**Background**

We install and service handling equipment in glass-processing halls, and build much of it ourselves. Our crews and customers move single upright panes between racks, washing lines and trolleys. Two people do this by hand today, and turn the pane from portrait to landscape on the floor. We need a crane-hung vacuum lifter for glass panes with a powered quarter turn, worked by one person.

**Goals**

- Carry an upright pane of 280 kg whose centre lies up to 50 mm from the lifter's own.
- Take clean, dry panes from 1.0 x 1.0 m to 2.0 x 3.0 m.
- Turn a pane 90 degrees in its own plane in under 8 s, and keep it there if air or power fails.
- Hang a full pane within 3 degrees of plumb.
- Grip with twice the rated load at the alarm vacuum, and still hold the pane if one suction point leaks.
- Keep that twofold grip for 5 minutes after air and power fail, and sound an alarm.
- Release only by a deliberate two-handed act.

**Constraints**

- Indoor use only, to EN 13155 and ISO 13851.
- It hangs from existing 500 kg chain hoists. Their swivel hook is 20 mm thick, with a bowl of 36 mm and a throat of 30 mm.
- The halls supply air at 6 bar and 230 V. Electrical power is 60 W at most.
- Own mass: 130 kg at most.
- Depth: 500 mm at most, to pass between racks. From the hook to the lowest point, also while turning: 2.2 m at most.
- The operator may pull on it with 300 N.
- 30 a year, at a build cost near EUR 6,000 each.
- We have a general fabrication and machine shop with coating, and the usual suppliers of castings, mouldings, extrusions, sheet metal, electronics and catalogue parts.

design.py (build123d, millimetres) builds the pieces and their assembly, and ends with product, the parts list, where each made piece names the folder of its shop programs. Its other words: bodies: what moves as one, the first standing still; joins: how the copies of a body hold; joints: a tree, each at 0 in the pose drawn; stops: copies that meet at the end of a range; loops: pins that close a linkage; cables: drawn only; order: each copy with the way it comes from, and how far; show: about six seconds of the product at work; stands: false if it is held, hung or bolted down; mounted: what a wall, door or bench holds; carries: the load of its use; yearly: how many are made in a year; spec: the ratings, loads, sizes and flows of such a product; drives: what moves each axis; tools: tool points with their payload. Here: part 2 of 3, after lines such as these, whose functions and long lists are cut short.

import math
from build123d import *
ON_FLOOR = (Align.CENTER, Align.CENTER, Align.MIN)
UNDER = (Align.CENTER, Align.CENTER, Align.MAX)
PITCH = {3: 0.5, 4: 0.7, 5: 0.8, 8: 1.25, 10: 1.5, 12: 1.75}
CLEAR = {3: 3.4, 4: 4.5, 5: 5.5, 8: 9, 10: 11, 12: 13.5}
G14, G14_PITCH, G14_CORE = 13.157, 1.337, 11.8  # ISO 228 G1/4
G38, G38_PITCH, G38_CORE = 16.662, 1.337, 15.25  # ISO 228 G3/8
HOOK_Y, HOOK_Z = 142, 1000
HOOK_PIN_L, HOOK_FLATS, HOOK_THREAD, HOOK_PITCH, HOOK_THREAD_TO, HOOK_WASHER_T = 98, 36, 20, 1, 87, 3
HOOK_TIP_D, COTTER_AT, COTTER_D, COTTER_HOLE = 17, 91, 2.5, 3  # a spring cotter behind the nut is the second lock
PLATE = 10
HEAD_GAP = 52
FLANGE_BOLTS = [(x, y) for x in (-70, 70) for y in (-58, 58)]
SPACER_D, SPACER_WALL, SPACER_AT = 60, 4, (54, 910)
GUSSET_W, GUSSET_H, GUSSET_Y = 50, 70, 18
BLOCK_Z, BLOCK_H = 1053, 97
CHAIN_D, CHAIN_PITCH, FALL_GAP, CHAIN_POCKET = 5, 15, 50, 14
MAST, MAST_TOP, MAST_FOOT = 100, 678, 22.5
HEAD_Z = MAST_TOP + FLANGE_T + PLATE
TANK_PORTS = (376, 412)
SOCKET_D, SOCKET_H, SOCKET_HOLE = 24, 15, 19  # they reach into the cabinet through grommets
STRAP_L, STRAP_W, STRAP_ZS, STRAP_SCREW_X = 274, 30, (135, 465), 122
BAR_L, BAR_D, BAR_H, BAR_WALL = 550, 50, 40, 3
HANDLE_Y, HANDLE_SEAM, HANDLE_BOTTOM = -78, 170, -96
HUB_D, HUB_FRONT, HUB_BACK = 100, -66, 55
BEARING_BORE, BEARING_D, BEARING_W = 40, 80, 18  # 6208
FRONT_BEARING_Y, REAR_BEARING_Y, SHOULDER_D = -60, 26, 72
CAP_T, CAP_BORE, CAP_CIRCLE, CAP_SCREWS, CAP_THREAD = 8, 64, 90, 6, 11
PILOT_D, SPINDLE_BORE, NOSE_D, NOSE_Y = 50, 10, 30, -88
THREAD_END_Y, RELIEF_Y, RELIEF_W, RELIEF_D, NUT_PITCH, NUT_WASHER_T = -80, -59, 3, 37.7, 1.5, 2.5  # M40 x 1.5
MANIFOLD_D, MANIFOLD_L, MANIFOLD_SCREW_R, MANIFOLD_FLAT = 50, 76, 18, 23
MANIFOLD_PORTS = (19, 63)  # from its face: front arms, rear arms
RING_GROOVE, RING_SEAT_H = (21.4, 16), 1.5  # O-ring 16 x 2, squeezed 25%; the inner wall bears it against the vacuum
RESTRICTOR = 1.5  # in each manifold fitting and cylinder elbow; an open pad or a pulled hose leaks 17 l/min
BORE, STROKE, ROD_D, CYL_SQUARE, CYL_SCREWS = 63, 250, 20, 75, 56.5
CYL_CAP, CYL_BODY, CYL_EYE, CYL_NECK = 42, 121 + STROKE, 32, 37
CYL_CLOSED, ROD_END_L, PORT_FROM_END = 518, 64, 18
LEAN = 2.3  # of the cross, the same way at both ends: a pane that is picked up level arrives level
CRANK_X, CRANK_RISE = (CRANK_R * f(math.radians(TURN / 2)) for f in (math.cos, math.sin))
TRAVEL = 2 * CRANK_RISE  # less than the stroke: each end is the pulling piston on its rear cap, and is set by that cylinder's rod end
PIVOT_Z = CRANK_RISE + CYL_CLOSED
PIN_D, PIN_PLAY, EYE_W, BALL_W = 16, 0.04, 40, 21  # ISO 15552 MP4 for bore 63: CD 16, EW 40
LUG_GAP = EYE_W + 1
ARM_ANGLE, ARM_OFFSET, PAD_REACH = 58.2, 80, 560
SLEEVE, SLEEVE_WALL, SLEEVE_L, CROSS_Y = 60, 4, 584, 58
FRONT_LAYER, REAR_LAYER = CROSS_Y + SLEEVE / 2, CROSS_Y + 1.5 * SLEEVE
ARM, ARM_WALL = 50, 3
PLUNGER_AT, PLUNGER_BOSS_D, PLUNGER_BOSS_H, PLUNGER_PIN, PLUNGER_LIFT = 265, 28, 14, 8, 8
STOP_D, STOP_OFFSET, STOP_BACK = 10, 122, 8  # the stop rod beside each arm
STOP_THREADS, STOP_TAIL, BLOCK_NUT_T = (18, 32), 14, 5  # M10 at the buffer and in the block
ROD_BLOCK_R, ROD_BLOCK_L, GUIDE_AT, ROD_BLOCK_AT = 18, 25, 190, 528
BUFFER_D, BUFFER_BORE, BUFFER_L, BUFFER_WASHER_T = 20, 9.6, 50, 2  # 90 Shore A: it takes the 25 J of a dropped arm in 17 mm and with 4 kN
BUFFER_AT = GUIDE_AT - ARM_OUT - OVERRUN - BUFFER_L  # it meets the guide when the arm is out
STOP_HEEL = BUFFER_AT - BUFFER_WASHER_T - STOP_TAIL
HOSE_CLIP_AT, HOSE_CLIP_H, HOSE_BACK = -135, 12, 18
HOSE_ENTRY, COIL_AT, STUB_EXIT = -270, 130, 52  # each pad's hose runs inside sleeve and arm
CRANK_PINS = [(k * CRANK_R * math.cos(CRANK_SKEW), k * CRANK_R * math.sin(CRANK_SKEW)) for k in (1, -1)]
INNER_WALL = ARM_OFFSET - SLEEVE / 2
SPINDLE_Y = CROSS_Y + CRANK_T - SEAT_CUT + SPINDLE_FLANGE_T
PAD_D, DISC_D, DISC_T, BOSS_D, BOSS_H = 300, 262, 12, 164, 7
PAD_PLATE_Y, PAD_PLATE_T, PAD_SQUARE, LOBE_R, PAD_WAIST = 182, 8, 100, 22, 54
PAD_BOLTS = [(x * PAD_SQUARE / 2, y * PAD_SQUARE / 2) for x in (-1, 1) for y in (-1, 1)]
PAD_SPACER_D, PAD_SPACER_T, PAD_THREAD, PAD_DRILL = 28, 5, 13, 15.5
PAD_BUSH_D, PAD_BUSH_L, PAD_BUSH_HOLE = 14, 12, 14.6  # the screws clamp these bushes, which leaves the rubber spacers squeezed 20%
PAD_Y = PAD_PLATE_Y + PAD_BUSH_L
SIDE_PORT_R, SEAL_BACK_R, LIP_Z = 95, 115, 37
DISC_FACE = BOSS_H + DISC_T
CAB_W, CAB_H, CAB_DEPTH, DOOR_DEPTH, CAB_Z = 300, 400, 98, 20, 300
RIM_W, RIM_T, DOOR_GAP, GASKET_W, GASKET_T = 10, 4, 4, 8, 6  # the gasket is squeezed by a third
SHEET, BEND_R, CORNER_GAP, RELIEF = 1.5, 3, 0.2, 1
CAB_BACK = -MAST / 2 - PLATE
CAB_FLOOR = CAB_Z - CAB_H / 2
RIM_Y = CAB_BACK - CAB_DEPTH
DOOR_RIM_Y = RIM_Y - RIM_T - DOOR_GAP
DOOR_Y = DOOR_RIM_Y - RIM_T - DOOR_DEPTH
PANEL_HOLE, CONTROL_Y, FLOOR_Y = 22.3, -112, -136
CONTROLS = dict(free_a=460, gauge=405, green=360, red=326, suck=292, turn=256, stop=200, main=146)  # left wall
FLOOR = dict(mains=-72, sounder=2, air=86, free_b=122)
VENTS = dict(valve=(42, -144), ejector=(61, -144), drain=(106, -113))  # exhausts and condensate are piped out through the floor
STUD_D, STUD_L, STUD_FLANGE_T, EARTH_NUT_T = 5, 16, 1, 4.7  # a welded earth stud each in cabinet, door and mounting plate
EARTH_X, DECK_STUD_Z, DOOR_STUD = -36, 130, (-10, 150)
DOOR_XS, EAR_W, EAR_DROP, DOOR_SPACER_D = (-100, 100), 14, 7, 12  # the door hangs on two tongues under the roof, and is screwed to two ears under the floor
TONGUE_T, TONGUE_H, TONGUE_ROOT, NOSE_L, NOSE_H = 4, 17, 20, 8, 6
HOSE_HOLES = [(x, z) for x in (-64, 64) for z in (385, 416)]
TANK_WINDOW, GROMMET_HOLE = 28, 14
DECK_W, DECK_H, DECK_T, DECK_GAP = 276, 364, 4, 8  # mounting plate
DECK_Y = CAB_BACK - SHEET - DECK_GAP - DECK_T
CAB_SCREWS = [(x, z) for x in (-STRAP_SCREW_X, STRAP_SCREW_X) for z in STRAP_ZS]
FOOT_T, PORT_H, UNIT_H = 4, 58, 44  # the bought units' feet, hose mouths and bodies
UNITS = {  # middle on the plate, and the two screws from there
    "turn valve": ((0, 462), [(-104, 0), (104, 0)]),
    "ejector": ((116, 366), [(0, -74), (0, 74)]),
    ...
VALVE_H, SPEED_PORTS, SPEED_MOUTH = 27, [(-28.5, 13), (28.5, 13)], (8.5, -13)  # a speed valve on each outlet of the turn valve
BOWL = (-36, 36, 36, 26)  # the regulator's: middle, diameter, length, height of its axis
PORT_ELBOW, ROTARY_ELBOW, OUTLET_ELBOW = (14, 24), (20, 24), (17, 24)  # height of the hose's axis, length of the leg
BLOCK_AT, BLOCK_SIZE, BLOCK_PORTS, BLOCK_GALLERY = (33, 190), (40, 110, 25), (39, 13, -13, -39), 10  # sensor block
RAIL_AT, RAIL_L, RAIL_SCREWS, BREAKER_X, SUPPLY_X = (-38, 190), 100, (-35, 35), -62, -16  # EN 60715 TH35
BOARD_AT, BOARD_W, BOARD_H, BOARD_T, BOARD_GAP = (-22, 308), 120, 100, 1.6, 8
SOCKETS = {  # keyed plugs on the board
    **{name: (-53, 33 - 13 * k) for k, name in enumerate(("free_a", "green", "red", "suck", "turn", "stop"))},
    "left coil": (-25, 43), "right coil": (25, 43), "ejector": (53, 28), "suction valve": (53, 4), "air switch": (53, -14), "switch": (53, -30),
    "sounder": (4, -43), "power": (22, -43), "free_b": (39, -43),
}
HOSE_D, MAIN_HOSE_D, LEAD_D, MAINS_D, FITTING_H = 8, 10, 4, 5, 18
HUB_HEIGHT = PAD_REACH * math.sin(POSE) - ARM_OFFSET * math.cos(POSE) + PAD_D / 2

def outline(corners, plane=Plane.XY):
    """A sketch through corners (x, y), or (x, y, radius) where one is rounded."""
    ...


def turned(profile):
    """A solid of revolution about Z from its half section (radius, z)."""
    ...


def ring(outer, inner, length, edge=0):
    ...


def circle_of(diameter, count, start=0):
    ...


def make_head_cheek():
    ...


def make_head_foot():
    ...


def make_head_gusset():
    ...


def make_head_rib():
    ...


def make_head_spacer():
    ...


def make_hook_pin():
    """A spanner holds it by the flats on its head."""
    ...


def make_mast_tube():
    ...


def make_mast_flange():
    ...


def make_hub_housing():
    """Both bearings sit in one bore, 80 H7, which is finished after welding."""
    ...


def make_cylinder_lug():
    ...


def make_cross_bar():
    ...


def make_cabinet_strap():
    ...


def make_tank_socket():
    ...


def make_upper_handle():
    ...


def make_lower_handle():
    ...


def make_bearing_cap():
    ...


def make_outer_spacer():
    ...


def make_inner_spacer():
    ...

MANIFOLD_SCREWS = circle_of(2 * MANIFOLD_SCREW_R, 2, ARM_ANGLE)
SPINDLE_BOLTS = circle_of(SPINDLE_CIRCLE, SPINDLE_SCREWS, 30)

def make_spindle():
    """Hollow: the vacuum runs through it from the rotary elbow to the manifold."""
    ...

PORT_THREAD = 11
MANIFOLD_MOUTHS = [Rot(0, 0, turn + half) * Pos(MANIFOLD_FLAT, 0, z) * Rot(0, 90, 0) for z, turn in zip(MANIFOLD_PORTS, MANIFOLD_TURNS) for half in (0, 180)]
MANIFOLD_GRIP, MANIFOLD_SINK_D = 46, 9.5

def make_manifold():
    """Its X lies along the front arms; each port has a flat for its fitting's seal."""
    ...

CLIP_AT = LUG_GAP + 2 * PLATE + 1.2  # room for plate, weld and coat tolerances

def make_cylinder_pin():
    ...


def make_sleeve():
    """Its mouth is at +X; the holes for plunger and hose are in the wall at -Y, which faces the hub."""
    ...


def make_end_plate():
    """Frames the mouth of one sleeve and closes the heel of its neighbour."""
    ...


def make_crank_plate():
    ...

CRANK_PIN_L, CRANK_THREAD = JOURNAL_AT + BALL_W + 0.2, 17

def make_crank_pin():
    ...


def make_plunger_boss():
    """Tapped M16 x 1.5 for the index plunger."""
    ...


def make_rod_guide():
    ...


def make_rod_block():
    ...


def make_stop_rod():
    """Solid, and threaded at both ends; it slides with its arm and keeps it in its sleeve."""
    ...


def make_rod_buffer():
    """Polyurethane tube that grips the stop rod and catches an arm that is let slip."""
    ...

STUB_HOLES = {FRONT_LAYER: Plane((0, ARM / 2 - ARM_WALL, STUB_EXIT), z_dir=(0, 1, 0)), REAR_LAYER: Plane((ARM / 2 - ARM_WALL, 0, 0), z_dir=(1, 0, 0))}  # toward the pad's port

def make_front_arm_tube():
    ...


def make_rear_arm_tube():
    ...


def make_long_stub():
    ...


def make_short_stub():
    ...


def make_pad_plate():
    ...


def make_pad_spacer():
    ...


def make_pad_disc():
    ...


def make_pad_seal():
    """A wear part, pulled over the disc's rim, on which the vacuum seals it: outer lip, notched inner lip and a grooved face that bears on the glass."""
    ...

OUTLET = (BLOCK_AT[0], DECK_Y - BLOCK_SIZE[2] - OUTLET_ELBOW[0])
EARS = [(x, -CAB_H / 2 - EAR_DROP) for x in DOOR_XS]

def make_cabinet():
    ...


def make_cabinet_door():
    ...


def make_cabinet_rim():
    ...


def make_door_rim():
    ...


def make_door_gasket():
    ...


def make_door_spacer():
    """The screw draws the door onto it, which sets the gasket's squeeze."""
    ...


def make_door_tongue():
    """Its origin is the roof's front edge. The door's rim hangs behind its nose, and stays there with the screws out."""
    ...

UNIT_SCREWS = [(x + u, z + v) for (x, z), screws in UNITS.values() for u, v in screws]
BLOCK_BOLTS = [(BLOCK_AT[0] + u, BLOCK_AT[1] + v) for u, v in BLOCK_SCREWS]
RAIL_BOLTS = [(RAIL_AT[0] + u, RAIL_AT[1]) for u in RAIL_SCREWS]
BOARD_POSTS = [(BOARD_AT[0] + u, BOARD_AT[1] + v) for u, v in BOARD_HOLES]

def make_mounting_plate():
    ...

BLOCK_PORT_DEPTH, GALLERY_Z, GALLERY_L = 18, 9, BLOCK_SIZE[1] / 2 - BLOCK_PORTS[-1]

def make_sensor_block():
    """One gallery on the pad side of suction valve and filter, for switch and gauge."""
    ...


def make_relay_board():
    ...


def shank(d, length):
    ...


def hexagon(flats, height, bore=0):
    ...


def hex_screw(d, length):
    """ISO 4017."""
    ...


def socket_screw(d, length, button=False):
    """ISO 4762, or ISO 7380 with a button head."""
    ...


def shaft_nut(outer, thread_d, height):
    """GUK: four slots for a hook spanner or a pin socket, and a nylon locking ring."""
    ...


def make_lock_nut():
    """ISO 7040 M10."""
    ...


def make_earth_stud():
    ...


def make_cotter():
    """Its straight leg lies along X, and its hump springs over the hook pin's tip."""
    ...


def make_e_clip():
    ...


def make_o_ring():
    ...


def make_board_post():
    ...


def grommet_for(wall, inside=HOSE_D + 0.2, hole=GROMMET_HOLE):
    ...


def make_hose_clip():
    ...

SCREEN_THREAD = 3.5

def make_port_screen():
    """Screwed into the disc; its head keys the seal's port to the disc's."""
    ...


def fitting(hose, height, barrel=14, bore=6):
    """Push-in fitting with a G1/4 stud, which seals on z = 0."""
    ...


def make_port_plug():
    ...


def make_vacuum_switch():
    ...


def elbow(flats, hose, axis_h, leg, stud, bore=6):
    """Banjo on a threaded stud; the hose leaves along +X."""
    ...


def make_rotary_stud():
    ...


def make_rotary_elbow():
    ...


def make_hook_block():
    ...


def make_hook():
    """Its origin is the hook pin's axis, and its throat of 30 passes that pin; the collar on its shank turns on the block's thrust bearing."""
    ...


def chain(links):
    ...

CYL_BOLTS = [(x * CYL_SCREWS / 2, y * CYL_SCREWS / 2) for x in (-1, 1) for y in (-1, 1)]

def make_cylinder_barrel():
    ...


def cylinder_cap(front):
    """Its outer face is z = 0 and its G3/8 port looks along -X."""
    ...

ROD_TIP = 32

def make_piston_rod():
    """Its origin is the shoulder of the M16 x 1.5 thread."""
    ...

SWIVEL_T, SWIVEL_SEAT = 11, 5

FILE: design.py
def make_swivel_flange():
    """ISO 15552 MP4; its origin is the pin's axis."""
    with BuildPart() as part:
        with BuildSketch(Plane.XY.offset(-CYL_EYE)):
            RectangleRounded(CYL_SQUARE, CYL_SQUARE, 7)
        extrude(amount=SWIVEL_T)
        with Locations(*[(x, y, SWIVEL_T - CYL_EYE) for x, y in CYL_BOLTS]):
            CounterBoreHole(CLEAR[8] / 2, 7.5, SWIVEL_T - SWIVEL_SEAT)
        with BuildSketch(Plane.XZ):
            Circle(16)
            Rectangle(32, CYL_EYE - 1, align=(Align.CENTER, Align.MAX))
            Circle(PIN_D / 2, mode=Mode.SUBTRACT)
        extrude(amount=EYE_W / 2, both=True)
    return part.part


def make_rod_end():
    """ISO 12240-4 series K, M16 x 1.5; its origin is the ball's middle."""
    with BuildPart() as part:
        add(turned([(0, 14), (8, 14), (11, 28), (11, ROD_END_L - 8), (13.5, ROD_END_L - 8), (13.5, ROD_END_L), (0, ROD_END_L)]))
        Cylinder(21, 15, rotation=(90, 0, 0))
        Cylinder(10.5, BALL_W, rotation=(90, 0, 0))
        Cylinder(PIN_D / 2, BALL_W, rotation=(90, 0, 0), mode=Mode.SUBTRACT)
        with Locations((0, 0, ROD_END_L)):
            Hole(16 / 2, 28)
    return part.part


def make_bearing_inner():
    return ring(52.6, BEARING_BORE, BEARING_W, 0.8)


def make_bearing_outer():
    r, w = BEARING_D / 2, BEARING_W
    return turned([(26.35, 0.6), (35, 0.6), (35, 0), (r - 0.8, 0), (r, 0.8), (r, w - 0.8), (r - 0.8, w), (35, w), (35, w - 0.6), (26.35, w - 0.6)])


PLUNGER_THREAD, PLUNGER_HEX = 17, 8  # drawn back, the pin ends flush with the thread, 1 inside the sleeve's wall


def make_plunger_body():
    with BuildPart() as part:
        add(hexagon(19, PLUNGER_HEX))
        add(shank(16, PLUNGER_THREAD))
        Hole(PLUNGER_PIN / 2 + 0.02)
        with Locations((0, 0, 5)):
            Hole(6, 3 + PLUNGER_LIFT)
    return part.part


def make_plunger_knob():
    r, tip = PLUNGER_PIN / 2, -PLUNGER_THREAD - PLUNGER_LIFT
    return turned([(0, tip), (r - 0.6, tip), (r, tip + 0.6), (r, 2 - PLUNGER_LIFT), (5.9, 2 - PLUNGER_LIFT), (5.9, 5 - PLUNGER_LIFT), (r, 5 - PLUNGER_LIFT), (r, PLUNGER_HEX),
                   (9, PLUNGER_HEX), (9, 22, 4), (15.5, 27, 2), (15.5, 36, 4), (0, 36)])


# ---------------------------------------------------------------- bought: what the cabinet holds

MOUTHS = {  # hose mouths and plugs on each unit's front, from its middle
    "turn valve": dict(supply=(0, 0), exhaust=(58, 0), left_coil=(-82, 0), right_coil=(82, 0)),
    "ejector": dict(supply=(0, -52), exhaust=(0, -31), plug=(0, -10), vacuum=(0, 36)),
    "regulator": dict(inlet=(-10, -8), plug=(-10, 10), ejector=(10, 10), valve=(10, -8)),
    "filter": dict(inlet=(0, 33), outlet=(0, -33)),
    "suction valve": dict(reserve=(0, 25), pads=(0, 4), plug=(0, -22)),
}


def unit(name, blocks, barrels=()):
    """A valve or filter on its foot: blocks (x, y, width, length, height) and upright barrels (y, diameter, length, axis height)."""
    (u0, v0), (u1, v1) = UNITS[name][1]
    with BuildPart() as part:
        with BuildSketch():
            RectangleRounded(max(u1 - u0 + 14, 22), max(v1 - v0 + 14, 22), 4)
            with Locations((u0, v0), (u1, v1)):
                Circle(CLEAR[4] / 2, mode=Mode.SUBTRACT)
        extrude(amount=FOOT_T)
        for x, y, width, length, height in blocks:
            with BuildSketch():
                with Locations((x, y)):
                    RectangleRounded(width, length, 3)
            extrude(amount=height)
        for y, d, length, high in barrels:
            with Locations((0, y, high)):
                Cylinder(d / 2, length, rotation=(90, 0, 0))
        for x, y in MOUTHS[name].values():
            with Locations((x, y, PORT_H)):
                Cylinder(7, PORT_H - FOOT_T, align=UNDER)
                Hole(HOSE_D / 2 + 0.1, 12)
    return part.part


def make_turn_valve():
    """Body, two coils, and the two bleed screws that vent the cylinders for service."""
    with BuildPart() as part:
        add(unit("turn valve", [(0, 0, 132, 44, VALVE_H), (-80, 0, 32, 22, 36), (80, 0, 32, 22, 36), (-57, -12, 8, 8, VALVE_H + 6), (-57, 12, 8, 8, VALVE_H + 6)]))
        with Locations(*[(x, y, VALVE_H) for x, y in SPEED_PORTS]):
            Hole(G14 / 2, PORT_THREAD)
    return part.part


def make_speed_valve():
    """Banjo with a mouth for each cylinder; the needle's knob on its hollow screw faces the door."""
    (x, y), high = SPEED_MOUTH, PORT_H - VALVE_H
    with BuildPart() as part:
        with BuildSketch():
            with Locations((0, y / 2)):
                RectangleRounded(35, 31, 3)
        extrude(amount=17)
        add(shank(G14, 8))
        with Locations((0, 0, 17)):
            add(hexagon(14, 5))
            Cylinder(5, 18, align=ON_FLOOR)
        with Locations((-x, y, high), (x, y, high)):
            Cylinder(7, high, align=UNDER)
            Hole(HOSE_D / 2 + 0.1, 12)
    return part.part


RAIL_H = 7.5


def make_rail():
    half = [(12.5, 1), (12.5, RAIL_H), (17.5, RAIL_H), (17.5, RAIL_H - 1), (13.5, RAIL_H - 1), (13.5, 0)]
    section = outline(half + [(-y, z) for y, z in reversed(half)], Plane.YZ)
    with BuildPart() as part:
        extrude(section, RAIL_L / 2, both=True)
        with Locations(*[(x, 0) for x in RAIL_SCREWS]):
            Hole(CLEAR[4] / 2)
    return part.part


def rail_device(width, length, height):
    """DIN 43880 housing whose claws grip the rail."""
    half = [(17.5, RAIL_H), (17.5, RAIL_H - 1), (15.5, RAIL_H - 1), (15.5, 3), (length / 2, 3), (length / 2, 47), (22.5, 47), (22.5, height)]
    section = outline(half + [(-y, z) for y, z in reversed(half)], Plane.YZ)
    with BuildPart() as part:
        extrude(section, width / 2, both=True)
    return part.part


STEM = 38


def panel_device(head, lever=0):
    """A 22 mm device: its head (radius, z) stands on the wall, its M22 x 1 stem goes through."""
    with BuildPart() as part:
        add(turned([(0, -STEM), (9.5, -STEM), (9.5, -16), (11, -16), (11, 0), *head, (0, head[-1][1])]))
        if lever:
            with Locations((0, 0, head[-1][1])):
                Box(7, lever, 12, align=ON_FLOOR)
    return part.part


def make_mains_inlet():
    """Live, neutral and a longer earth pin stand in a keyed cup, onto which the lead's socket is screwed."""
    with BuildPart() as part:
        add(turned([(0, -16), (11, -16), (11, 0), (14, 0), (14, 4), (12, 4), (12, 20), (9, 20), (9, 6), (0, 6)]))
        for (x, y), length in zip(circle_of(9, 3), (12, 10, 10)):
            with Locations((x, y, 6)):
                Cylinder(1.2, length, align=ON_FLOOR)
        with Locations((-9, 0, 6)):
            Box(3, 2.5, 14, align=ON_FLOOR)
    return part.part


def make_air_plug():
    """Its nipple takes a DN 7.2 quick coupling."""
    return turned([(4.1, -16), (11, -16), (11, 0), (14, 0), (14, 5), (6, 5), (6, 12), (4.8, 13), (6, 15), (5, 24), (3.6, 24), (3.6, -4), (4.1, -4)])


# ---------------------------------------------------------------- places


def spot(x, y, z):
    return Vector(x, y, z + HUB_HEIGHT)


def facing(way, x, y, z, x_dir=None):
    """A place in the lifter's frame whose Z points that way."""
    return Location(Plane(spot(x, y, z), x_dir=x_dir or ((0, 1, 0) if way[0] else (1, 0, 0)), z_dir=way))


UP, DOWN, FRONT, BACK, LEFT, RIGHT = (0, 0, 1), (0, 0, -1), (0, -1, 0), (0, 1, 0), (-1, 0, 0), (1, 0, 0)


def on_deck(x, z, high=0):
    return facing(FRONT, x, DECK_Y - high, z)


def on_wall(name, inward=0):
    return facing(RIGHT if inward else LEFT, inward - CAB_W / 2, CONTROL_Y, CONTROLS[name])


def in_floor(name, inward=0):
    return facing(UP if inward else DOWN, FLOOR[name], FLOOR_Y, CAB_FLOOR + inward)


# Each arm: its frame on the hub axis, the side of the axis it lies on, and its layer
ARMS = [(facing(BACK, 0, 0, 0) * Rot(0, 0, -hand * ARM_ANGLE - LEAN - half), hand, layer) for hand, layer in ((1, FRONT_LAYER), (-1, REAR_LAYER)) for half in (0, 180)]
CROSS = ARMS[0][0]
ACROSS = [frame * Pos(0, 0, layer) * Rot(90 - 90 * hand, 0, 0) for frame, hand, layer in ARMS]  # Y outward
ALONG = [place * Location(Plane.YZ) for place in ACROSS]  # X outward, Z along the arm
ELBOWS = [frame * Pos(PAD_REACH, hand * ARM_OFFSET, layer) for frame, hand, layer in ARMS]
PADS = [frame * Pos(PAD_REACH, hand * ARM_OFFSET, PAD_Y) * Rot(0, 0, 45 + 45 * hand) for frame, hand, _ in ARMS]
PLUNGERS = [place * Pos(PLUNGER_AT, INNER_WALL - PLUNGER_BOSS_H, 0) * Rot(90, 0, 0) for place in ACROSS]
PAD_FITTINGS = [place * Pos(SIDE_PORT_R, 0, BOSS_H) * Rot(180, 0, 0) for place in PADS]
STOP_RODS = [place * Pos(STOP_OFFSET, hand * STOP_BACK) for place, (_, hand, _) in zip(ALONG, ARMS)]
STUB_GROMMETS = [place * Location(STUB_HOLES[layer]) for place, (_, _, layer) in zip(ELBOWS, ARMS)]
SPINDLE = CROSS * Pos(0, 0, SPINDLE_Y) * Rot(180, 0, 0)
MANIFOLD = CROSS * Pos(0, 0, SPINDLE_Y)
CRANKS = [CROSS * Pos(s, t, CROSS_Y) * Rot(180, 0, 0) for s, t in CRANK_PINS]
CYLINDERS = [facing(UP, side * CRANK_X, 0, PIVOT_Z, (side, 0, 0)) for side in (1, -1)]  # right, left
RODS = [place * Pos(0, 0, -out) for place, out in zip(CYLINDERS, (0, TRAVEL))]
CYL_PORTS = [place * Pos(-CYL_SQUARE / 2, 0, z) * Rot(0, -90, 0) * Rot(0, 0, turn) for place in CYLINDERS
             for z, turn in ((-CYL_EYE - PORT_FROM_END, 180), (-CYL_EYE - CYL_BODY + PORT_FROM_END, 0))]
SIDES = {"right": 0, "left": 1}
HEAD_OUTSIDE = HEAD_GAP / 2 + PLATE
BLOCK_TOP = [on_deck(BLOCK_AT[0], BLOCK_AT[1] + y, BLOCK_SIZE[2]) for y in BLOCK_PORTS]
SPEED_VALVES = [on_deck(*UNITS["turn valve"][0], VALVE_H) * Pos(x, y) for x, y in SPEED_PORTS]
STUDS = [facing(UP, EARTH_X, FLOOR_Y, CAB_FLOOR + SHEET), facing(BACK, DOOR_STUD[0], DOOR_Y + SHEET, DOOR_STUD[1]), on_deck(EARTH_X, DECK_STUD_Z)]
HOSE_CLIPS = [place * Pos(HOSE_CLIP_AT, INNER_WALL, hand * HOSE_BACK) * Rot(90, 0, 0) for place, (_, hand, _) in zip(ACROSS, ARMS)]
ELBOW_PLACE = facing(FRONT, 0, NOSE_Y, 0, (math.sin(math.radians(35)), 0, math.cos(math.radians(35))))

if __name__ == "__main__":
    cheek, gusset, lug, strap, socket = make_head_cheek(), make_head_gusset(), make_cylinder_lug(), make_cabinet_strap(), make_tank_socket()
    inner_ring, outer_ring, sleeve, end_plate = make_bearing_inner(), make_bearing_outer(), make_sleeve(), make_end_plate()
    barrel, rear_cap, front_cap, piston_rod = make_cylinder_barrel(), cylinder_cap(False), cylinder_cap(True), make_piston_rod()
    swivel, rod_end, cylinder_pin, e_clip, crank_pin = make_swivel_flange(), make_rod_end(), make_cylinder_pin(), make_e_clip(), make_crank_pin()
    plunger_boss, plunger_body, plunger_knob = make_plunger_boss(), make_plunger_body(), make_plunger_knob()
    guide, block, stop_rod, lock_nut, screen = make_rod_guide(), make_rod_block(), make_stop_rod(), make_lock_nut(), make_port_screen()
    front_arm, rear_arm, long_stub, short_stub, pad_plate = make_front_arm_tube(), make_rear_arm_tube(), make_long_stub(), make_short_stub(), make_pad_plate()
    pad_spacer, pad_disc, pad_seal, tongue = make_pad_spacer(), make_pad_disc(), make_pad_seal(), make_door_tongue()
    door_spacer, m4x16, stub_grommet, tank_grommet = make_door_spacer(), socket_screw(4, 16, True), grommet_for(ARM_WALL), grommet_for(SHEET, SOCKET_D - 1, TANK_WINDOW)
    m12x25, m8x25, m8x16 = hex_screw(12, 25), hex_screw(8, 25), hex_screw(8, 16)
    m10x25, m8x20, m8x25_cap, m5x16, m5x55 = (socket_screw(*size) for size in ((10, 25), (8, 20), (8, 25), (5, 16), (5, 55)))
    m4x8, m4x30, m3x6, m4x6 = socket_screw(4, 8), socket_screw(4, 30), socket_screw(3, 6), socket_screw(4, 6, True)
    buffer, buffer_washer, hose_clip, pad_bush = make_rod_buffer(), ring(20, 10.5, BUFFER_WASHER_T), make_hose_clip(), ring(PAD_BUSH_D, 8.4, PAD_BUSH_L)
    stud, toothed_washer, m5_nut = make_earth_stud(), ring(10, 5.3, 1), hexagon(8, EARTH_NUT_T, STUD_D)
    washer_12, washer_8, wide_washer, deck_spacer = ring(24, 13, 2.5), ring(16, 8.4, 1.6), ring(24, 8.4, 2), ring(18, 8.4, DECK_GAP)
    hose_fitting, restrictor, rod_nut = fitting(HOSE_D, FITTING_H), fitting(HOSE_D, FITTING_H, bore=RESTRICTOR), hexagon(24, 8, 16)
    port_elbow, speed_valve = elbow(22, HOSE_D, *PORT_ELBOW, G38, RESTRICTOR), make_speed_valve()
    grommet, plate_grommet, sleeve_grommet, board_post = grommet_for(SHEET), grommet_for(DECK_T), grommet_for(SLEEVE_WALL), make_board_post()
    panel_nut, block_nut = hexagon(25, 5, 22), hexagon(16, BLOCK_NUT_T, STOP_D)
    shrouded_button, lamp = panel_device([(18, 0), (18, 16), (15, 16), (15, 6), (11, 6), (11, 9)]), [(14, 0), (14, 4), (11, 4), (9, 12)]

    assembly = Compound(children=[
        facing(UP, 0, HOOK_Y, BLOCK_Z) * make_hook_block(),  # Hook block-1
        facing(UP, 0, HOOK_Y - FALL_GAP / 2, BLOCK_Z + BLOCK_H - CHAIN_POCKET) * chain(10),  # Load chain-1
        facing(UP, 0, HOOK_Y + FALL_GAP / 2, BLOCK_Z + BLOCK_H - CHAIN_POCKET) * chain(5),  # Return chain-1
        facing(UP, 0, HOOK_Y, HOOK_Z) * make_hook(),  # Hook-1
        facing(LEFT, HEAD_OUTSIDE, HOOK_Y, HOOK_Z) * make_hook_pin(),  # Hook pin-1
        facing(LEFT, -HEAD_OUTSIDE, HOOK_Y, HOOK_Z) * ring(37, 21, HOOK_WASHER_T),  # Hook pin washer-1
        facing(LEFT, -HEAD_OUTSIDE - HOOK_WASHER_T, HOOK_Y, HOOK_Z) * shaft_nut(32, HOOK_THREAD, 10),  # Hook pin nut-1
        facing(LEFT, HEAD_OUTSIDE - COTTER_AT, HOOK_Y, HOOK_Z) * make_cotter(),  # Hook pin cotter-1
        *[facing(RIGHT, x, 0, HEAD_Z) * cheek for x in (HEAD_GAP / 2, -HEAD_OUTSIDE)],  # Head cheek
        facing(UP, 0, 0, HEAD_Z - PLATE) * make_head_foot(),  # Head foot-1
        facing(FRONT, HEAD_OUTSIDE, GUSSET_Y + PLATE, HEAD_Z) * gusset,  # Head gusset-1
        facing(BACK, -HEAD_OUTSIDE, GUSSET_Y, HEAD_Z, LEFT) * gusset,  # Head gusset-2
        facing(FRONT, 0, GUSSET_Y + PLATE, HEAD_Z) * make_head_rib(),  # Head rib-1
        facing(RIGHT, -HEAD_GAP / 2, *SPACER_AT) * make_head_spacer(),  # Head spacer-1
        *[facing(UP, x, y, HEAD_Z) * washer_12 for x, y in FLANGE_BOLTS],  # Head washer
        *[facing(UP, x, y, HEAD_Z + 2.5) * m12x25 for x, y in FLANGE_BOLTS],  # Head screw

        facing(UP, 0, 0, 0) * make_mast_tube(),  # Mast tube-1
        facing(UP, 0, 0, MAST_TOP) * make_mast_flange(),  # Mast flange-1
        facing(BACK, 0, HUB_FRONT, 0) * make_hub_housing(),  # Hub housing-1
        *[facing((0, -side, 0), side * MAST / 2, side * y, MAST_TOP, (side, 0, 0)) * lug for side in (1, -1) for y in (LUG_GAP / 2 + PLATE, -LUG_GAP / 2)],  # Cylinder lug
        facing(UP, 0, -(MAST + BAR_D) / 2, CAB_FLOOR - BAR_H / 2) * make_cross_bar(),  # Cross bar-1
        *[facing(FRONT, 0, -MAST / 2, z) * strap for z in STRAP_ZS],  # Cabinet strap
        *[facing(FRONT, 0, -MAST / 2, z) * socket for z in TANK_PORTS],  # Tank socket
        facing(FRONT, 0, HANDLE_Y, HANDLE_SEAM) * make_upper_handle(),  # Upper handle-1
        facing(BACK, 0, HANDLE_Y, HANDLE_SEAM) * make_lower_handle(),  # Lower handle-1

        *[facing(BACK, 0, y, 0) * outer_ring for y in (REAR_BEARING_Y, FRONT_BEARING_Y)],  # Bearing outer ring
        *[facing(BACK, 0, y, 0) * inner_ring for y in (REAR_BEARING_Y, FRONT_BEARING_Y)],  # Bearing inner ring
        facing(BACK, 0, FRONT_BEARING_Y + BEARING_W, 0) * make_outer_spacer(),  # Outer spacer-1
        facing(BACK, 0, FRONT_BEARING_Y + BEARING_W, 0) * make_inner_spacer(),  # Inner spacer-1
        facing(BACK, 0, HUB_FRONT, 0) * make_bearing_cap(),  # Bearing cap-1
        *[facing(FRONT, x, HUB_FRONT - CAP_T, z) * m5x16 for x, z in circle_of(CAP_CIRCLE, CAP_SCREWS)],  # Cap screw
        SPINDLE * make_spindle(),  # Spindle-1
        facing(FRONT, 0, FRONT_BEARING_Y, 0) * ring(50, BEARING_BORE + 0.1, NUT_WASHER_T),  # Spindle washer-1
        facing(FRONT, 0, FRONT_BEARING_Y - NUT_WASHER_T, 0) * shaft_nut(58, BEARING_BORE, 14),  # Spindle nut-1
        *[MANIFOLD * Pos(x, y) * m10x25 for x, y in SPINDLE_BOLTS],  # Spindle screw
        ELBOW_PLACE * make_rotary_stud(),  # Rotary stud-1
        ELBOW_PLACE * make_rotary_elbow(),  # Rotary elbow-1
        MANIFOLD * make_manifold(),  # Manifold-1
        MANIFOLD * Pos(0, 0, RING_SEAT_H / 2) * make_o_ring(),  # Manifold ring-1
        *[MANIFOLD * Pos(x, y, MANIFOLD_GRIP) * m5x55 for x, y in MANIFOLD_SCREWS],  # Manifold screw
        *[MANIFOLD * place * restrictor for place in MANIFOLD_MOUTHS],  # Manifold fitting

        *[place * Pos(0, 0, CYL_CAP - CYL_EYE - CYL_BODY) * barrel for place in CYLINDERS],  # Cylinder barrel
        *[place * Pos(0, 0, -CYL_EYE) * rear_cap for place in CYLINDERS],  # Cylinder rear cap
        *[place * Pos(0, 0, -CYL_EYE - CYL_BODY) * Rot(180, 0, 0) * front_cap for place in CYLINDERS],  # Cylinder front cap
        *[place * Pos(0, 0, -CYL_EYE - CYL_BODY - CYL_NECK) * piston_rod for place in RODS],  # Piston rod
        *[place * swivel for place in CYLINDERS],  # Swivel flange
        *[place * Pos(x, y, SWIVEL_SEAT - CYL_EYE) * m8x20 for place in CYLINDERS for x, y in CYL_BOLTS],  # Flange screw
        *[place * port_elbow for place in CYL_PORTS],  # Port elbow
        *[place * Pos(0, 0, ROD_END_L - CYL_CLOSED) * rod_nut for place in RODS],  # Rod nut
        *[place * Pos(0, 0, -CYL_CLOSED) * rod_end for place in RODS],  # Rod end
        *[facing(FRONT, x, LUG_GAP / 2 + PLATE, PIVOT_Z) * cylinder_pin for x in (CRANK_X, -CRANK_X)],  # Cylinder pin
        *[facing(FRONT, x, LUG_GAP / 2 + PLATE - CLIP_AT - 0.1, PIVOT_Z, (-x, 0, 0)) * e_clip for x in (CRANK_X, -CRANK_X)],  # Pin clip

        *[place * Pos(0, ARM_OFFSET, 0) * sleeve for place in ACROSS],  # Sleeve
        *[place * Pos(0, 0, SLEEVE_L / 2) * end_plate for place in ALONG],  # End plate
        CROSS * Pos(0, 0, CROSS_Y) * make_crank_plate(),  # Crank plate-1
        *[place * crank_pin for place in CRANKS],  # Crank pin
        *[place * Pos(0, 0, CRANK_PIN_L) * wide_washer for place in CRANKS],  # Crank washer
        *[place * Pos(0, 0, CRANK_PIN_L + 2) * m8x16 for place in CRANKS],  # Crank screw
        *[place * Pos(0, 0, -PLUNGER_BOSS_H) * plunger_boss for place in PLUNGERS],  # Plunger boss
        *[place * plunger_body for place in PLUNGERS],  # Plunger body
        *[place * plunger_knob for place in PLUNGERS],  # Plunger knob
        *[place * Pos(0, 0, GUIDE_AT) * guide for place in STOP_RODS],  # Rod guide
        *[place * Pos(HOSE_ENTRY, INNER_WALL + SLEEVE_WALL, 0) * Rot(90, 0, 0) * sleeve_grommet for place in ACROSS],  # Sleeve grommet
        *[place * hose_clip for place in HOSE_CLIPS],  # Hose clip

        *[place * front_arm for place in ELBOWS[:2]],  # Front arm tube
        *[place * rear_arm for place in ELBOWS[2:]],  # Rear arm tube
        *[place * long_stub for place in ELBOWS[:2]],  # Long stub
        *[place * short_stub for place in ELBOWS[2:]],  # Short stub
        *[place * stub_grommet for place in STUB_GROMMETS],  # Stub grommet
        *[place * Pos(0, 0, ROD_BLOCK_AT) * block for place in STOP_RODS],  # Rod block
        *[place * Pos(0, 0, STOP_HEEL) * stop_rod for place in STOP_RODS],  # Stop rod
        *[place * Pos(0, 0, ROD_BLOCK_AT - BLOCK_NUT_T) * block_nut for place in STOP_RODS],  # Block nut
        *[place * Pos(0, 0, BUFFER_AT) * buffer for place in STOP_RODS],  # Rod buffer
        *[place * Pos(0, 0, BUFFER_AT - BUFFER_WASHER_T) * buffer_washer for place in STOP_RODS],  # Buffer washer
        *[place * Pos(0, 0, BUFFER_AT - BUFFER_WASHER_T) * Rot(180, 0, 90) * lock_nut for place in STOP_RODS],  # Buffer nut
        *[place * Pos(0, 0, PAD_PLATE_Y - PAD_Y) * pad_plate for place in PADS],  # Pad plate
        *[place * Pos(x, y, -PAD_SPACER_T) * pad_spacer for place in PADS for x, y in PAD_BOLTS],  # Pad spacer
        *[place * Pos(x, y, -PAD_BUSH_L) * pad_bush for place in PADS for x, y in PAD_BOLTS],  # Pad bush
        *[place * pad_disc for place in PADS],  # Pad disc
        *[place * pad_seal for place in PADS],  # Pad seal
        *[place * Pos(x, y, PAD_PLATE_Y - PAD_Y - 2) * wide_washer for place in PADS for x, y in PAD_BOLTS],  # Pad washer
        *[place * Pos(x, y, PAD_PLATE_Y - PAD_Y - 2) * Rot(180, 0, 0) * m8x25 for place in PADS for x, y in PAD_BOLTS],  # Pad screw
        *[place * hose_fitting for place in PAD_FITTINGS],  # Pad fitting
        *[place * Pos(SIDE_PORT_R, 0, DISC_FACE) * screen for place in PADS],  # Port screen

        facing(FRONT, 0, CAB_BACK, CAB_Z) * make_cabinet(),  # Cabinet-1
        facing(FRONT, 0, RIM_Y, CAB_Z) * make_cabinet_rim(),  # Cabinet rim-1
        *[facing(LEFT, x + TONGUE_T / 2, RIM_Y, CAB_Z + CAB_H / 2, FRONT) * tongue for x in DOOR_XS],  # Door tongue
        *[facing(FRONT, 0, CAB_BACK, z) * tank_grommet for z in TANK_PORTS],  # Tank grommet
        facing(BACK, 0, DOOR_Y, CAB_Z, LEFT) * make_cabinet_door(),  # Cabinet door-1
        facing(FRONT, 0, DOOR_RIM_Y, CAB_Z) * make_door_rim(),  # Door rim-1
        facing(BACK, 0, DOOR_RIM_Y, CAB_Z) * make_door_gasket(),  # Door gasket-1
        *[facing(BACK, x, DOOR_RIM_Y, CAB_Z + z) * door_spacer for x, z in EARS],  # Door spacer
        *[facing(FRONT, x, DOOR_RIM_Y - RIM_T, CAB_Z + z) * m4x16 for x, z in EARS],  # Door screw
        *[facing(FRONT, x, CAB_BACK, z) * grommet for x, z in HOSE_HOLES],  # Cabinet grommet
        *[facing(UP, x, y, CAB_FLOOR) * grommet for x, y in VENTS.values()],  # Vent grommet
        facing(UP, *OUTLET, CAB_FLOOR) * grommet_for(SHEET, MAIN_HOSE_D + 0.2),  # Outlet grommet-1
        *[on_deck(x, z, -DECK_T - DECK_GAP) * deck_spacer for x, z in CAB_SCREWS],  # Plate spacer
        on_deck(0, CAB_Z, -DECK_T) * make_mounting_plate(),  # Mounting plate-1
        *[on_deck(x, z, -DECK_T) * plate_grommet for x, z in HOSE_HOLES],  # Plate grommet
        *[on_deck(x, z) * washer_8 for x, z in CAB_SCREWS],  # Cabinet washer
        *[on_deck(x, z, 1.6) * m8x25_cap for x, z in CAB_SCREWS],  # Cabinet screw
        facing(FRONT, 0, -MAST / 2 - SOCKET_H, TANK_PORTS[0]) * hose_fitting,  # Tank fitting-1
        facing(FRONT, 0, -MAST / 2 - SOCKET_H, TANK_PORTS[1]) * fitting(HOSE_D, 48, 16),  # Non-return valve-1
        on_deck(*UNITS["turn valve"][0]) * make_turn_valve(),  # Turn valve-1
        *[place * speed_valve for place in SPEED_VALVES],  # Speed valve
        on_deck(*UNITS["ejector"][0]) * unit("ejector", [(0, 0, 34, 130, UNIT_H)]),  # Ejector-1
        on_deck(*UNITS["regulator"][0]) * unit("regulator", [(0, 0, 40, 40, UNIT_H + 4)], [BOWL, (36, 28, 36, 26)]),  # Filter regulator-1
        on_deck(*UNITS["suction valve"][0]) * unit("suction valve", [(0, 14, 36, 40, UNIT_H), (0, -20, 30, 26, 38)]),  # Suction valve-1

        on_deck(*UNITS["filter"][0]) * unit("filter", [(0, -33, 30, 20, UNIT_H), (0, 33, 30, 20, UNIT_H)], [(0, 28, 50, 26)]),  # Vacuum filter-1
        *[on_deck(x, z, FOOT_T) * m4x8 for x, z in UNIT_SCREWS],  # Unit screw
        on_deck(*BLOCK_AT) * make_sensor_block(),  # Sensor block-1
        *[on_deck(x, z, BLOCK_SIZE[2]) * m4x30 for x, z in BLOCK_BOLTS],  # Block screw
        BLOCK_TOP[0] * hose_fitting,  # Block fitting-1
        BLOCK_TOP[1] * make_vacuum_switch(),  # Vacuum switch-1
        BLOCK_TOP[2] * fitting(LEAD_D, FITTING_H, 10),  # Gauge fitting-1
        BLOCK_TOP[3] * Rot(0, 0, -90) * elbow(17, MAIN_HOSE_D, *OUTLET_ELBOW, G14),  # Outlet elbow-1
        facing(UP, BLOCK_AT[0], DECK_Y - GALLERY_Z, BLOCK_AT[1] + BLOCK_SIZE[1] / 2) * make_port_plug(),  # Block plug-1
        on_deck(*RAIL_AT) * make_rail(),  # Rail-1
        *[on_deck(x, z, 1) * m4x6 for x, z in RAIL_BOLTS],  # Rail screw
        on_deck(BREAKER_X, RAIL_AT[1]) * rail_device(35, 85, 72),  # Breaker-1
        on_deck(SUPPLY_X, RAIL_AT[1]) * rail_device(52.5, 90, 58),  # Power supply-1
        *[on_deck(x, z) * board_post for x, z in BOARD_POSTS],  # Board post
        on_deck(*BOARD_AT, BOARD_GAP) * make_relay_board(),  # Relay board-1
        *[on_deck(x, z, BOARD_GAP + BOARD_T) * m3x6 for x, z in BOARD_POSTS],  # Board screw
        on_wall("gauge") * panel_device([(25, 0), (25, 20), (22, 20), (22, 18)]),  # Vacuum gauge-1
        on_wall("green") * panel_device(lamp),  # Green lamp-1
        on_wall("red") * panel_device(lamp),  # Red lamp-1
        on_wall("turn") * panel_device([(14, 0), (14, 8)], 24),  # Turn switch-1
        on_wall("suck") * panel_device([(14, 0), (14, 6), (11, 6), (11, 9)]),  # Suction button-1
        *[place * shrouded_button for place in (on_wall("free_a"), in_floor("free_b"))],  # Release button
        on_wall("stop") * panel_device([(14, 0), (14, 7), (9, 7), (9, 15), (20, 15), (20, 21), (13, 26)]),  # Stop button-1
        on_wall("main") * panel_device([(18, 0), (18, 8)], 32),  # Main switch-1
        in_floor("mains") * make_mains_inlet(),  # Mains inlet-1
        in_floor("sounder") * panel_device([(21, 0), (21, 12), (19, 14), (6, 14), (6, 8)]),  # Sounder-1
        in_floor("air") * make_air_plug(),  # Air plug-1
        *[place * panel_nut for place in [on_wall(name, SHEET) for name in CONTROLS] + [in_floor(name, SHEET) for name in FLOOR]],  # Panel nut
        *[place * stud for place in STUDS],  # Earth stud
        *[place * Pos(0, 0, STUD_FLANGE_T) * m5_nut for place in STUDS],  # Earth nut
        *[place * Pos(0, 0, STUD_FLANGE_T + EARTH_NUT_T) * toothed_washer for place in STUDS],  # Earth washer
        *[place * Pos(0, 0, STUD_FLANGE_T + EARTH_NUT_T + 1) * m5_nut for place in STUDS],  # Terminal nut
    ])

# ---------------------------------------------------------------- product

YELLOW, GREY, DARK, LIGHT = "#a3a30c paint", "#8c8b88 paint", "#6a6b70 paint", "#b9b9b9 paint"
S355, S235, QT, ALU, ZINC, BLACK = "structural steel S355", "mild steel S235", "alloy steel 42CrMo4", "aluminium 6061-T6", "zinc steel", "black plastic"
MADE = [
    (S355, YELLOW, "Head cheek, Head foot, Head gusset, Head rib, Head spacer, Mast tube, Mast flange, Hub housing, Cylinder lug, Cabinet strap, Tank socket, Pad plate"),
    (S235, YELLOW, "Cross bar, Upper handle, Lower handle"),
    (S355, GREY, "Sleeve, End plate, Crank plate, Crank pin, Plunger boss, Rod guide"),
    (S355, DARK, "Front arm tube, Rear arm tube, Long stub, Short stub, Rod block"),
    (S355, "#77787a steel", "Stop rod"),
    (QT, ZINC, "Hook pin"),
    (QT, "blackened steel", "Spindle, Cylinder pin"),
    (S355, "blackened steel", "Outer spacer, Inner spacer, Bearing cap"),
    (ALU, "aluminium", "Manifold, Sensor block"),
    (ALU, "#8e8e8a aluminium", "Pad disc"),
    ("rubber NBR", "#a01510 rubber", "Pad seal"),
    ("rubber NR", "black rubber", "Pad spacer"),
    ("TPU", "#5c5c5c rubber", "Rod buffer"),
    ("foam", "#a0a0a0 rubber", "Door gasket"),
    ("steel DC01", LIGHT, "Cabinet, Cabinet door"),
    (S235, LIGHT, "Cabinet rim, Door rim, Door tongue, Door spacer"),
    (S235, ZINC, "Mounting plate"),
    ("FR4", "green plastic", "Relay board"),
]
STANDARD = {
    "Head washer": "ISO7089 M12", "Head screw": "ISO4017 M12x25", "Cap screw": "ISO4762 M5x16", "Spindle screw": "ISO4762 M10x25",
    "Manifold ring": "ORING 16x2", "Manifold screw": "ISO4762 M5x55", "Flange screw": "ISO4762 M8x20", "Rod nut": "ISO4035 M16x1.5",
    "Pin clip": "DIN6799 12", "Crank screw": "ISO4017 M8x16", "Hook pin washer": "ISO7089 M20", "Pad screw": "ISO4017 M8x25",
    "Door screw": "ISO7380 M4x16", "Cabinet washer": "ISO7089 M8", "Cabinet screw": "ISO4762 M8x25", "Unit screw": "ISO4762 M4x8",
    "Block screw": "ISO4762 M4x30", "Rail screw": "ISO7380 M4x6", "Board screw": "ISO4762 M3x6", "Earth nut": "ISO4032 M5",
    "Terminal nut": "ISO4032 M5", "Block nut": "ISO4035 M10", "Buffer washer": "ISO7089 M10", "Buffer nut": "ISO7040 M10",
}
BLACKENED = ("Head washer", "Head screw", "Pad screw")


def thread(d, pitch, start, end, male=True):
    start, end = ((0, 0, p) if isinstance(p, (int, float)) else p for p in (start, end))
    return {"male": male, "d": d, "pitch": pitch, "from": start, "to": end}


def bought(name, finish, grams, *threads, material="steel"):
    return {"bought": name, "finish": finish, "material": material, "grams": grams, **({"threads": list(threads)} if threads else {})}


HOIST = "two-fall hook block 500 kg with swivel hook and 5 x 15 chain"
CYLINDER = "pneumatic cylinder ISO 15552 63 x 250, double acting, cushioned"
BEARING = "ball bearing 6208-2RS, 40 x 80 x 18"
PLUNGER = "spring index plunger M16 x 1.5 x 17, hardened pin 8, stroke 8"
G14_STUD, G38_STUD, M22_STEM = thread(G14, G14_PITCH, 0, -8), thread(G38, G38_PITCH, 0, -8), thread(22, 1, 0, -16)
ROTARY = "rotary push-in elbow G3/8 for 10 mm hose, sealed"
CAP_THREADS = [*[thread(8, PITCH[8], (x, y, 0), (x, y, -17), False) for x, y in CYL_BOLTS],
               thread(G38, G38_PITCH, (-CYL_SQUARE / 2, 0, -PORT_FROM_END), (12 - CYL_SQUARE / 2, 0, -PORT_FROM_END), False)]
PUSH_IN = bought("push-in fitting G1/4 for 8 mm hose", BLACK, 18, G14_STUD, material="brass")
WIDE_WASHER = bought("large washer ISO 7093 8.4 x 24 x 2", "blackened steel", 6)
THIN_GROMMET, THICK_GROMMET = (bought(f"grommet 8 x 14 for a {wall} mm wall", "black rubber", 1, material="rubber") for wall in (SHEET, DECK_T))
BOUGHT = {
    "Hook block": bought(HOIST, "#96701a paint", 1600),
    "Load chain": bought(HOIST, "#55575a steel", 85),
    "Return chain": bought(HOIST, "#55575a steel", 42),
    "Hook": bought(HOIST, ZINC, 480),
    "Hook pin nut": bought("self-locking shaft nut GUK M20 x 1", ZINC, 30, thread(HOOK_THREAD, HOOK_PITCH, 0, 10, False)),
    "Hook pin cotter": {**bought("spring cotter (R-clip), wire 2.5, for a 17 mm shaft", ZINC, 5, material="spring steel"), "flexible": True},
    "Bearing outer ring": bought(BEARING, "steel", 250),
    "Bearing inner ring": bought(BEARING, "steel", 120),
    "Spindle washer": bought("support washer DIN 988 40 x 50 x 2.5", "blackened steel", 14),
    "Spindle nut": bought("self-locking shaft nut GUK M40 x 1.5", "blackened steel", 130, thread(BEARING_BORE, NUT_PITCH, 0, 14, False)),
    "Rotary stud": bought(ROTARY, "steel", 35, G38_STUD, material="brass"),
    "Rotary elbow": bought(ROTARY, BLACK, 35, material="brass"),
    "Port screen": bought("screw-in mesh screen G1/4", "brass", 5, thread(G14, G14_PITCH, 0, -SCREEN_THREAD), material="brass"),
    "Outlet elbow": bought("push-in elbow G1/4 for 10 mm hose", BLACK, 30, G14_STUD, material="brass"),
    "Block plug": bought("blanking plug G1/4 with seal", "blackened steel", 14, G14_STUD),
    "Manifold fitting": bought("push-in fitting G1/4 for 8 mm hose, with 1.5 mm restrictor", BLACK, 20, G14_STUD, material="brass"),
    "Pad fitting": PUSH_IN, "Tank fitting": PUSH_IN, "Block fitting": PUSH_IN,
    "Crank washer": WIDE_WASHER, "Pad washer": WIDE_WASHER,
    "Cylinder barrel": bought(CYLINDER, "#2b3032 paint", 1250, material="aluminium"),
    "Cylinder rear cap": bought(CYLINDER, "#66737a paint", 430, *CAP_THREADS, material="aluminium"),
    "Cylinder front cap": bought(CYLINDER, "#66737a paint", 500, *CAP_THREADS, material="aluminium"),
    "Piston rod": bought(CYLINDER, "chrome", 1150, thread(16, 1.5, 0, -ROD_TIP)),
    "Swivel flange": bought("swivel flange ISO 15552 MP4 for bore 63, bushed", "#77777a paint", 270, material="aluminium"),
    "Port elbow": bought("push-in elbow G3/8 for 8 mm hose, with 1.5 mm restrictor", BLACK, 45, G38_STUD, material="brass"),
    "Speed valve": bought("safety speed control valve, meter-out needle with soft start, banjo G1/4, twin outlets for 8 mm hose", "grey plastic", 80, G14_STUD, material="aluminium"),
    "Rod end": bought("spherical rod end ISO 12240-4 K 16, M16 x 1.5", ZINC, 210, thread(16, 1.5, ROD_END_L, ROD_END_L - 28, False)),
    "Plunger body": bought(PLUNGER, "blackened steel", 35, thread(16, 1.5, 0, -PLUNGER_THREAD)),
    "Plunger knob": bought(PLUNGER, "#3c3c4c plastic", 30),
    "Cabinet grommet": THIN_GROMMET, "Vent grommet": THIN_GROMMET, "Plate grommet": THICK_GROMMET, "Sleeve grommet": THICK_GROMMET,
    "Stub grommet": bought("grommet 8 x 14 for a 3 mm wall", "black rubber", 1, material="rubber"),
    "Outlet grommet": bought("grommet 10 x 14 for a 1.5 mm wall", "black rubber", 1, material="rubber"),
    "Tank grommet": bought("grommet 23 x 28 for a 1.5 mm wall", "black rubber", 2, material="rubber"),
    "Earth stud": bought("flanged weld stud ISO 13918 PT M5 x 16", "steel", 2.5, thread(STUD_D, PITCH[5], STUD_FLANGE_T, STUD_L)),
    "Earth washer": bought("toothed lock washer DIN 6798 A 5.3", ZINC, 0.4),
    "Hose clip": bought("self-adhesive clip for 8 mm hose", BLACK, 1.5, material="plastic"),
    "Pad bush": bought("spacer bush 8.4 x 14 x 12", ZINC, 9),
    "Plate spacer": bought("spacer bush 8.4 x 18 x 8", ZINC, 12),
    "Non-return valve": bought("vacuum non-return valve G1/4 for 8 mm hose", "brass", 45, G14_STUD, material="brass"),
    "Turn valve": bought("5/3 solenoid valve G1/4, exhaust centre, with double check valve, bleed screws and ported exhaust, two coils 24 V 3 W", "aluminium", 480,
                         *[thread(G14, G14_PITCH, (x, y, VALVE_H), (x, y, VALVE_H - PORT_THREAD), False) for x, y in SPEED_PORTS], material="aluminium"),
    "Ejector": bought("multi-stage vacuum ejector 60 l/min with silenced, ported exhaust, air-saving valve and vacuum switch, 24 V 2 W", BLACK, 390, material="plastic"),
    "Filter regulator": bought("filter regulator G1/4, 0.5 to 8 bar, with automatic drain, twin outlets and 24 V pressure switch", "grey plastic", 320, material="aluminium"),
    "Suction valve": bought("latching 3/2 vacuum solenoid valve G1/4, two coils 24 V 4 W", "#2c5aa0 plastic", 310, material="aluminium"),
    "Vacuum filter": bought("in-line vacuum filter with clear bowl, 100 l/min", "grey plastic", 90, material="plastic"),
    "Vacuum switch": bought("vacuum switch G1/4, 24 V, three-wire PNP, closes 2 s after -60 kPa is reached, opens at once", "brass", 45, G14_STUD, material="brass"),
    "Gauge fitting": bought("push-in fitting G1/4 for 4 mm hose", BLACK, 16, G14_STUD, material="brass"),
    "Rail": bought("mounting rail EN 60715 TH35-7.5 x 100", ZINC, 35),
    "Breaker": bought("residual-current circuit breaker RCBO C4, 30 mA, 230 V 4 A, with rail clip", "white plastic", 200, material="plastic"),
    "Power supply": bought("enclosed power supply 230 V to 24 V 60 W, class II, with rail clip", "#3a3a3a plastic", 190, material="plastic"),
    "Board post": bought("hexagon spacer M3 x 8, male and female", "brass", 2, thread(3, PITCH[3], 0, -6), thread(3, PITCH[3], BOARD_GAP, BOARD_GAP - 6.5, False), material="brass"),
    "Vacuum gauge": bought("panel vacuum gauge 50 mm, 0 to -100 kPa", "white plastic", 90, M22_STEM),
    "Green lamp": bought("22 mm signal lamp, green LED 24 V 0.5 W", "green plastic", 20, M22_STEM, material="plastic"),
    "Red lamp": bought("22 mm signal lamp, red LED 6 to 24 V 0.5 W", "red plastic", 20, M22_STEM, material="plastic"),
    "Sounder": bought("22 mm panel buzzer, pulsed, 6 to 24 V 0.5 W, 90 dB at 1 m", BLACK, 40, M22_STEM, material="plastic"),
    "Turn switch": bought("22 mm selector switch, three positions, spring return, 24 V 2 A", BLACK, 35, M22_STEM, material="plastic"),
    "Suction button": bought("22 mm push button switch, green, 24 V 2 A", "green plastic", 30, M22_STEM, material="plastic"),
    "Release button": bought("22 mm push button switch with full shroud, black, one make and one break contact, 24 V 2 A", BLACK, 40, M22_STEM, material="plastic"),
    "Stop button": bought("22 mm emergency stop switch, latching, 24 V 2 A", "red plastic", 45, M22_STEM, material="plastic"),
    "Main switch": bought("22 mm rotary main switch, two-pole, 230 V 5 A", "red plastic", 45, M22_STEM, material="plastic"),
    "Mains inlet": bought("screw-locked panel mains inlet, keyed, three-pole with protective earth, 230 V 10 A", BLACK, 25, M22_STEM, material="plastic"),
    "Air plug": bought("bulkhead air plug DN 7.2 for 8 mm hose", "brass", 55, M22_STEM, material="brass"),
    "Panel nut": bought("panel nut M22 x 1", ZINC, 6, thread(22, 1, 0, 5, False)),
}


def copies(name, *numbers):
    return [f"{name}-{n}" for n in numbers]


def four(name, k=0):
    return copies(name, *range(4 * k + 1, 4 * k + 5))


def each(k, *names):
    return [f"{name}-{k + 1}" for name in names]


def at(place, *offset):
    return (place * Pos(*offset)).position if offset else place.position


def way(place, *direction):
    return at(place, *direction) - place.position


def put(what, direction=None, travel=60):
    return {"put": [what] if isinstance(what, str) else what, **({"from": direction, "travel": travel} if direction else {})}


def group(name, *steps):
    return {"group": name, "steps": list(steps)}


def earth_terminal(k, direction):
    return [put(copy, direction, 20) for copy in each(k, "Earth stud", "Earth nut", "Earth washer", "Terminal nut")]


def line(d, finish, *corners, bodies=("mast",)):
    """A hose or lead along straight runs whose corners are bent to 3.25 diameters; the last body takes the corners that are left."""
    owners = [bodies[min(k, len(bodies) - 1)] for k in range(len(corners))]
    runs = [(b - a).normalized() for a, b in zip(corners, corners[1:])]
    through = [[owners[0], corners[0], runs[0]]]
    for owner, corner, before, after in zip(owners[1:], corners[1:], runs, runs[1:]):
        reach = 3.25 * d * math.tan(math.radians(before.get_angle(after)) / 2)
        for point, run in ((corner - before * reach, before), (corner + after * reach, after)):
            if (point - through[-1][1]).dot(run) > 1:
                through.append([owner, point, run])
    if (corners[-1] - through[-1][1]).length <= 1:
        through.pop()
    return {"d": d, "finish": finish, "through": through + [[owners[-1], corners[-1], runs[-1]]]}


def deck(x, z, high):
    return spot(x, DECK_Y - high, z)


def over(point, high):
    return Vector(point.X, DECK_Y - high, point.Z)


def mouth(name, port):
    (x, z), (u, v) = UNITS[name][0], MOUTHS[name][port]
    return deck(x + u, z + v, PORT_H)


def board_socket(name):
    return deck(BOARD_AT[0] + SOCKETS[name][0], BOARD_AT[1] + SOCKETS[name][1], BOARD_GAP + BOARD_T + 7)


def arch(d, finish, start, end, high):
    return line(d, finish, start, over(start, high), over(end, high), end)


def stem_end(name, dy=0, dz=0):
    return spot(STEM - CAB_W / 2, CONTROL_Y + dy, CONTROLS[name] + dz)


def control_lead(name):
    start, end = stem_end(name), board_socket(name)
    bend = start + Vector(14, 0, 0)
    return line(LEAD_D, WIRE, start, bend, Vector(end.X, bend.Y, end.Z), end)


def floor_end(name, stem=STEM):
    return spot(FLOOR[name], FLOOR_Y, CAB_FLOOR + stem)


def vent_hose(name, *corners):
    """It ends in the open, under the floor."""
    return line(HOSE_D, AIR, *corners, *[spot(*VENTS[name], CAB_FLOOR + z) for z in (14, -6)])


def cylinder_hose(k, hole, valve, high):
    start, (x, z) = at(CYL_PORTS[k], PORT_ELBOW[1], 0, PORT_ELBOW[0]), HOSE_HOLES[hole]
    side = 1 if k < 2 else -1
    end = at(SPEED_VALVES[valve], side * SPEED_MOUTH[0], SPEED_MOUTH[1], PORT_H - VALVE_H)
    run = way(CYL_PORTS[k], 1, 0, 0)
    slack = Vector(x, 22 * (k % 2), start.Z) + run * 66
    return line(HOSE_D, "black rubber", start, start + run * 14, slack, spot(x, slack.Y, z), deck(x, z, high), over(end, high), end,
                bodies=[f"{list(SIDES)[k // 2]} barrel"] * 2 + ["mast"])


def pad_hose(k):
    """From the manifold through its clip into the sleeve, and inside the arm to the pad."""
    frame, hand, layer = ARMS[k]
    port, lane, turn_in = SPINDLE_Y + MANIFOLD_PORTS[k // 2], INNER_WALL - HOSE_CLIP_H, INNER_WALL - 29
    corners = [(-MANIFOLD_FLAT - FITTING_H, 0, port), (-55, 0, port), (HOSE_CLIP_AT + 20, lane, layer + HOSE_BACK), (HOSE_CLIP_AT - 25, lane, layer + HOSE_BACK),
               (HOSE_ENTRY + 50, turn_in, layer), (HOSE_ENTRY, turn_in, layer), (HOSE_ENTRY, ARM_OFFSET, layer), (COIL_AT, ARM_OFFSET, layer)]
    hose = line(HOSE_D, CLEAR_HOSE, *[at(frame, s, hand * t, y) for s, t, y in corners], bodies=["cross"])
    up_long_stub = [(-ARM, -HOSE_D, 0), (0, -HOSE_D, 0), (0, -HOSE_D, STUB_EXIT), (0, SIDE_PORT_R, STUB_EXIT)]
    way_out = up_long_stub if layer == FRONT_LAYER else [(-ARM, 0, 0), (SIDE_PORT_R, 0, 0)]
    tail = line(HOSE_D, CLEAR_HOSE, *[at(ELBOWS[k], *corner) for corner in way_out], at(PAD_FITTINGS[k], 0, 0, FITTING_H), bodies=[f"arm {k + 1}"])
    return {**hose, "through": hose["through"] + tail["through"]}


AIR, VACUUM, CLEAR_HOSE, WIRE, MAINS, EARTH = "#2c6fd0 plastic", "#303030 rubber", "#9a9a98 plastic", "grey rubber", "black rubber", "#9acd32 rubber"
LEADS, LOW, MIDDLE, HIGH = 74, 88, 98, 108  # leads and hoses cross in four layers before the plate
block_mouth = [at(place, 0, 0, FITTING_H) for place in BLOCK_TOP]
air_in, mains_in, sounder, free_b = floor_end("air", 16), floor_end("mains", 16), floor_end("sounder"), floor_end("free_b")
block_outlet, hub_mouth = at(BLOCK_TOP[3], 0, -OUTLET_ELBOW[1], OUTLET_ELBOW[0]), at(ELBOW_PLACE, ROTARY_ELBOW[1], 0, ROTARY_ELBOW[0])
regulator_in, left_socket, left_coil = mouth("regulator", "inlet"), board_socket("left coil"), mouth("turn valve", "left_coil")
valve_exhaust, ejector_exhaust = mouth("turn valve", "exhaust"), mouth("ejector", "exhaust")
bowl_drain = at(on_deck(*UNITS["regulator"][0]), 0, BOWL[0] - BOWL[2] / 2, BOWL[3])
cabinet_stud, door_stud, deck_stud = (at(place, 0, 0, STUD_L) for place in STUDS)
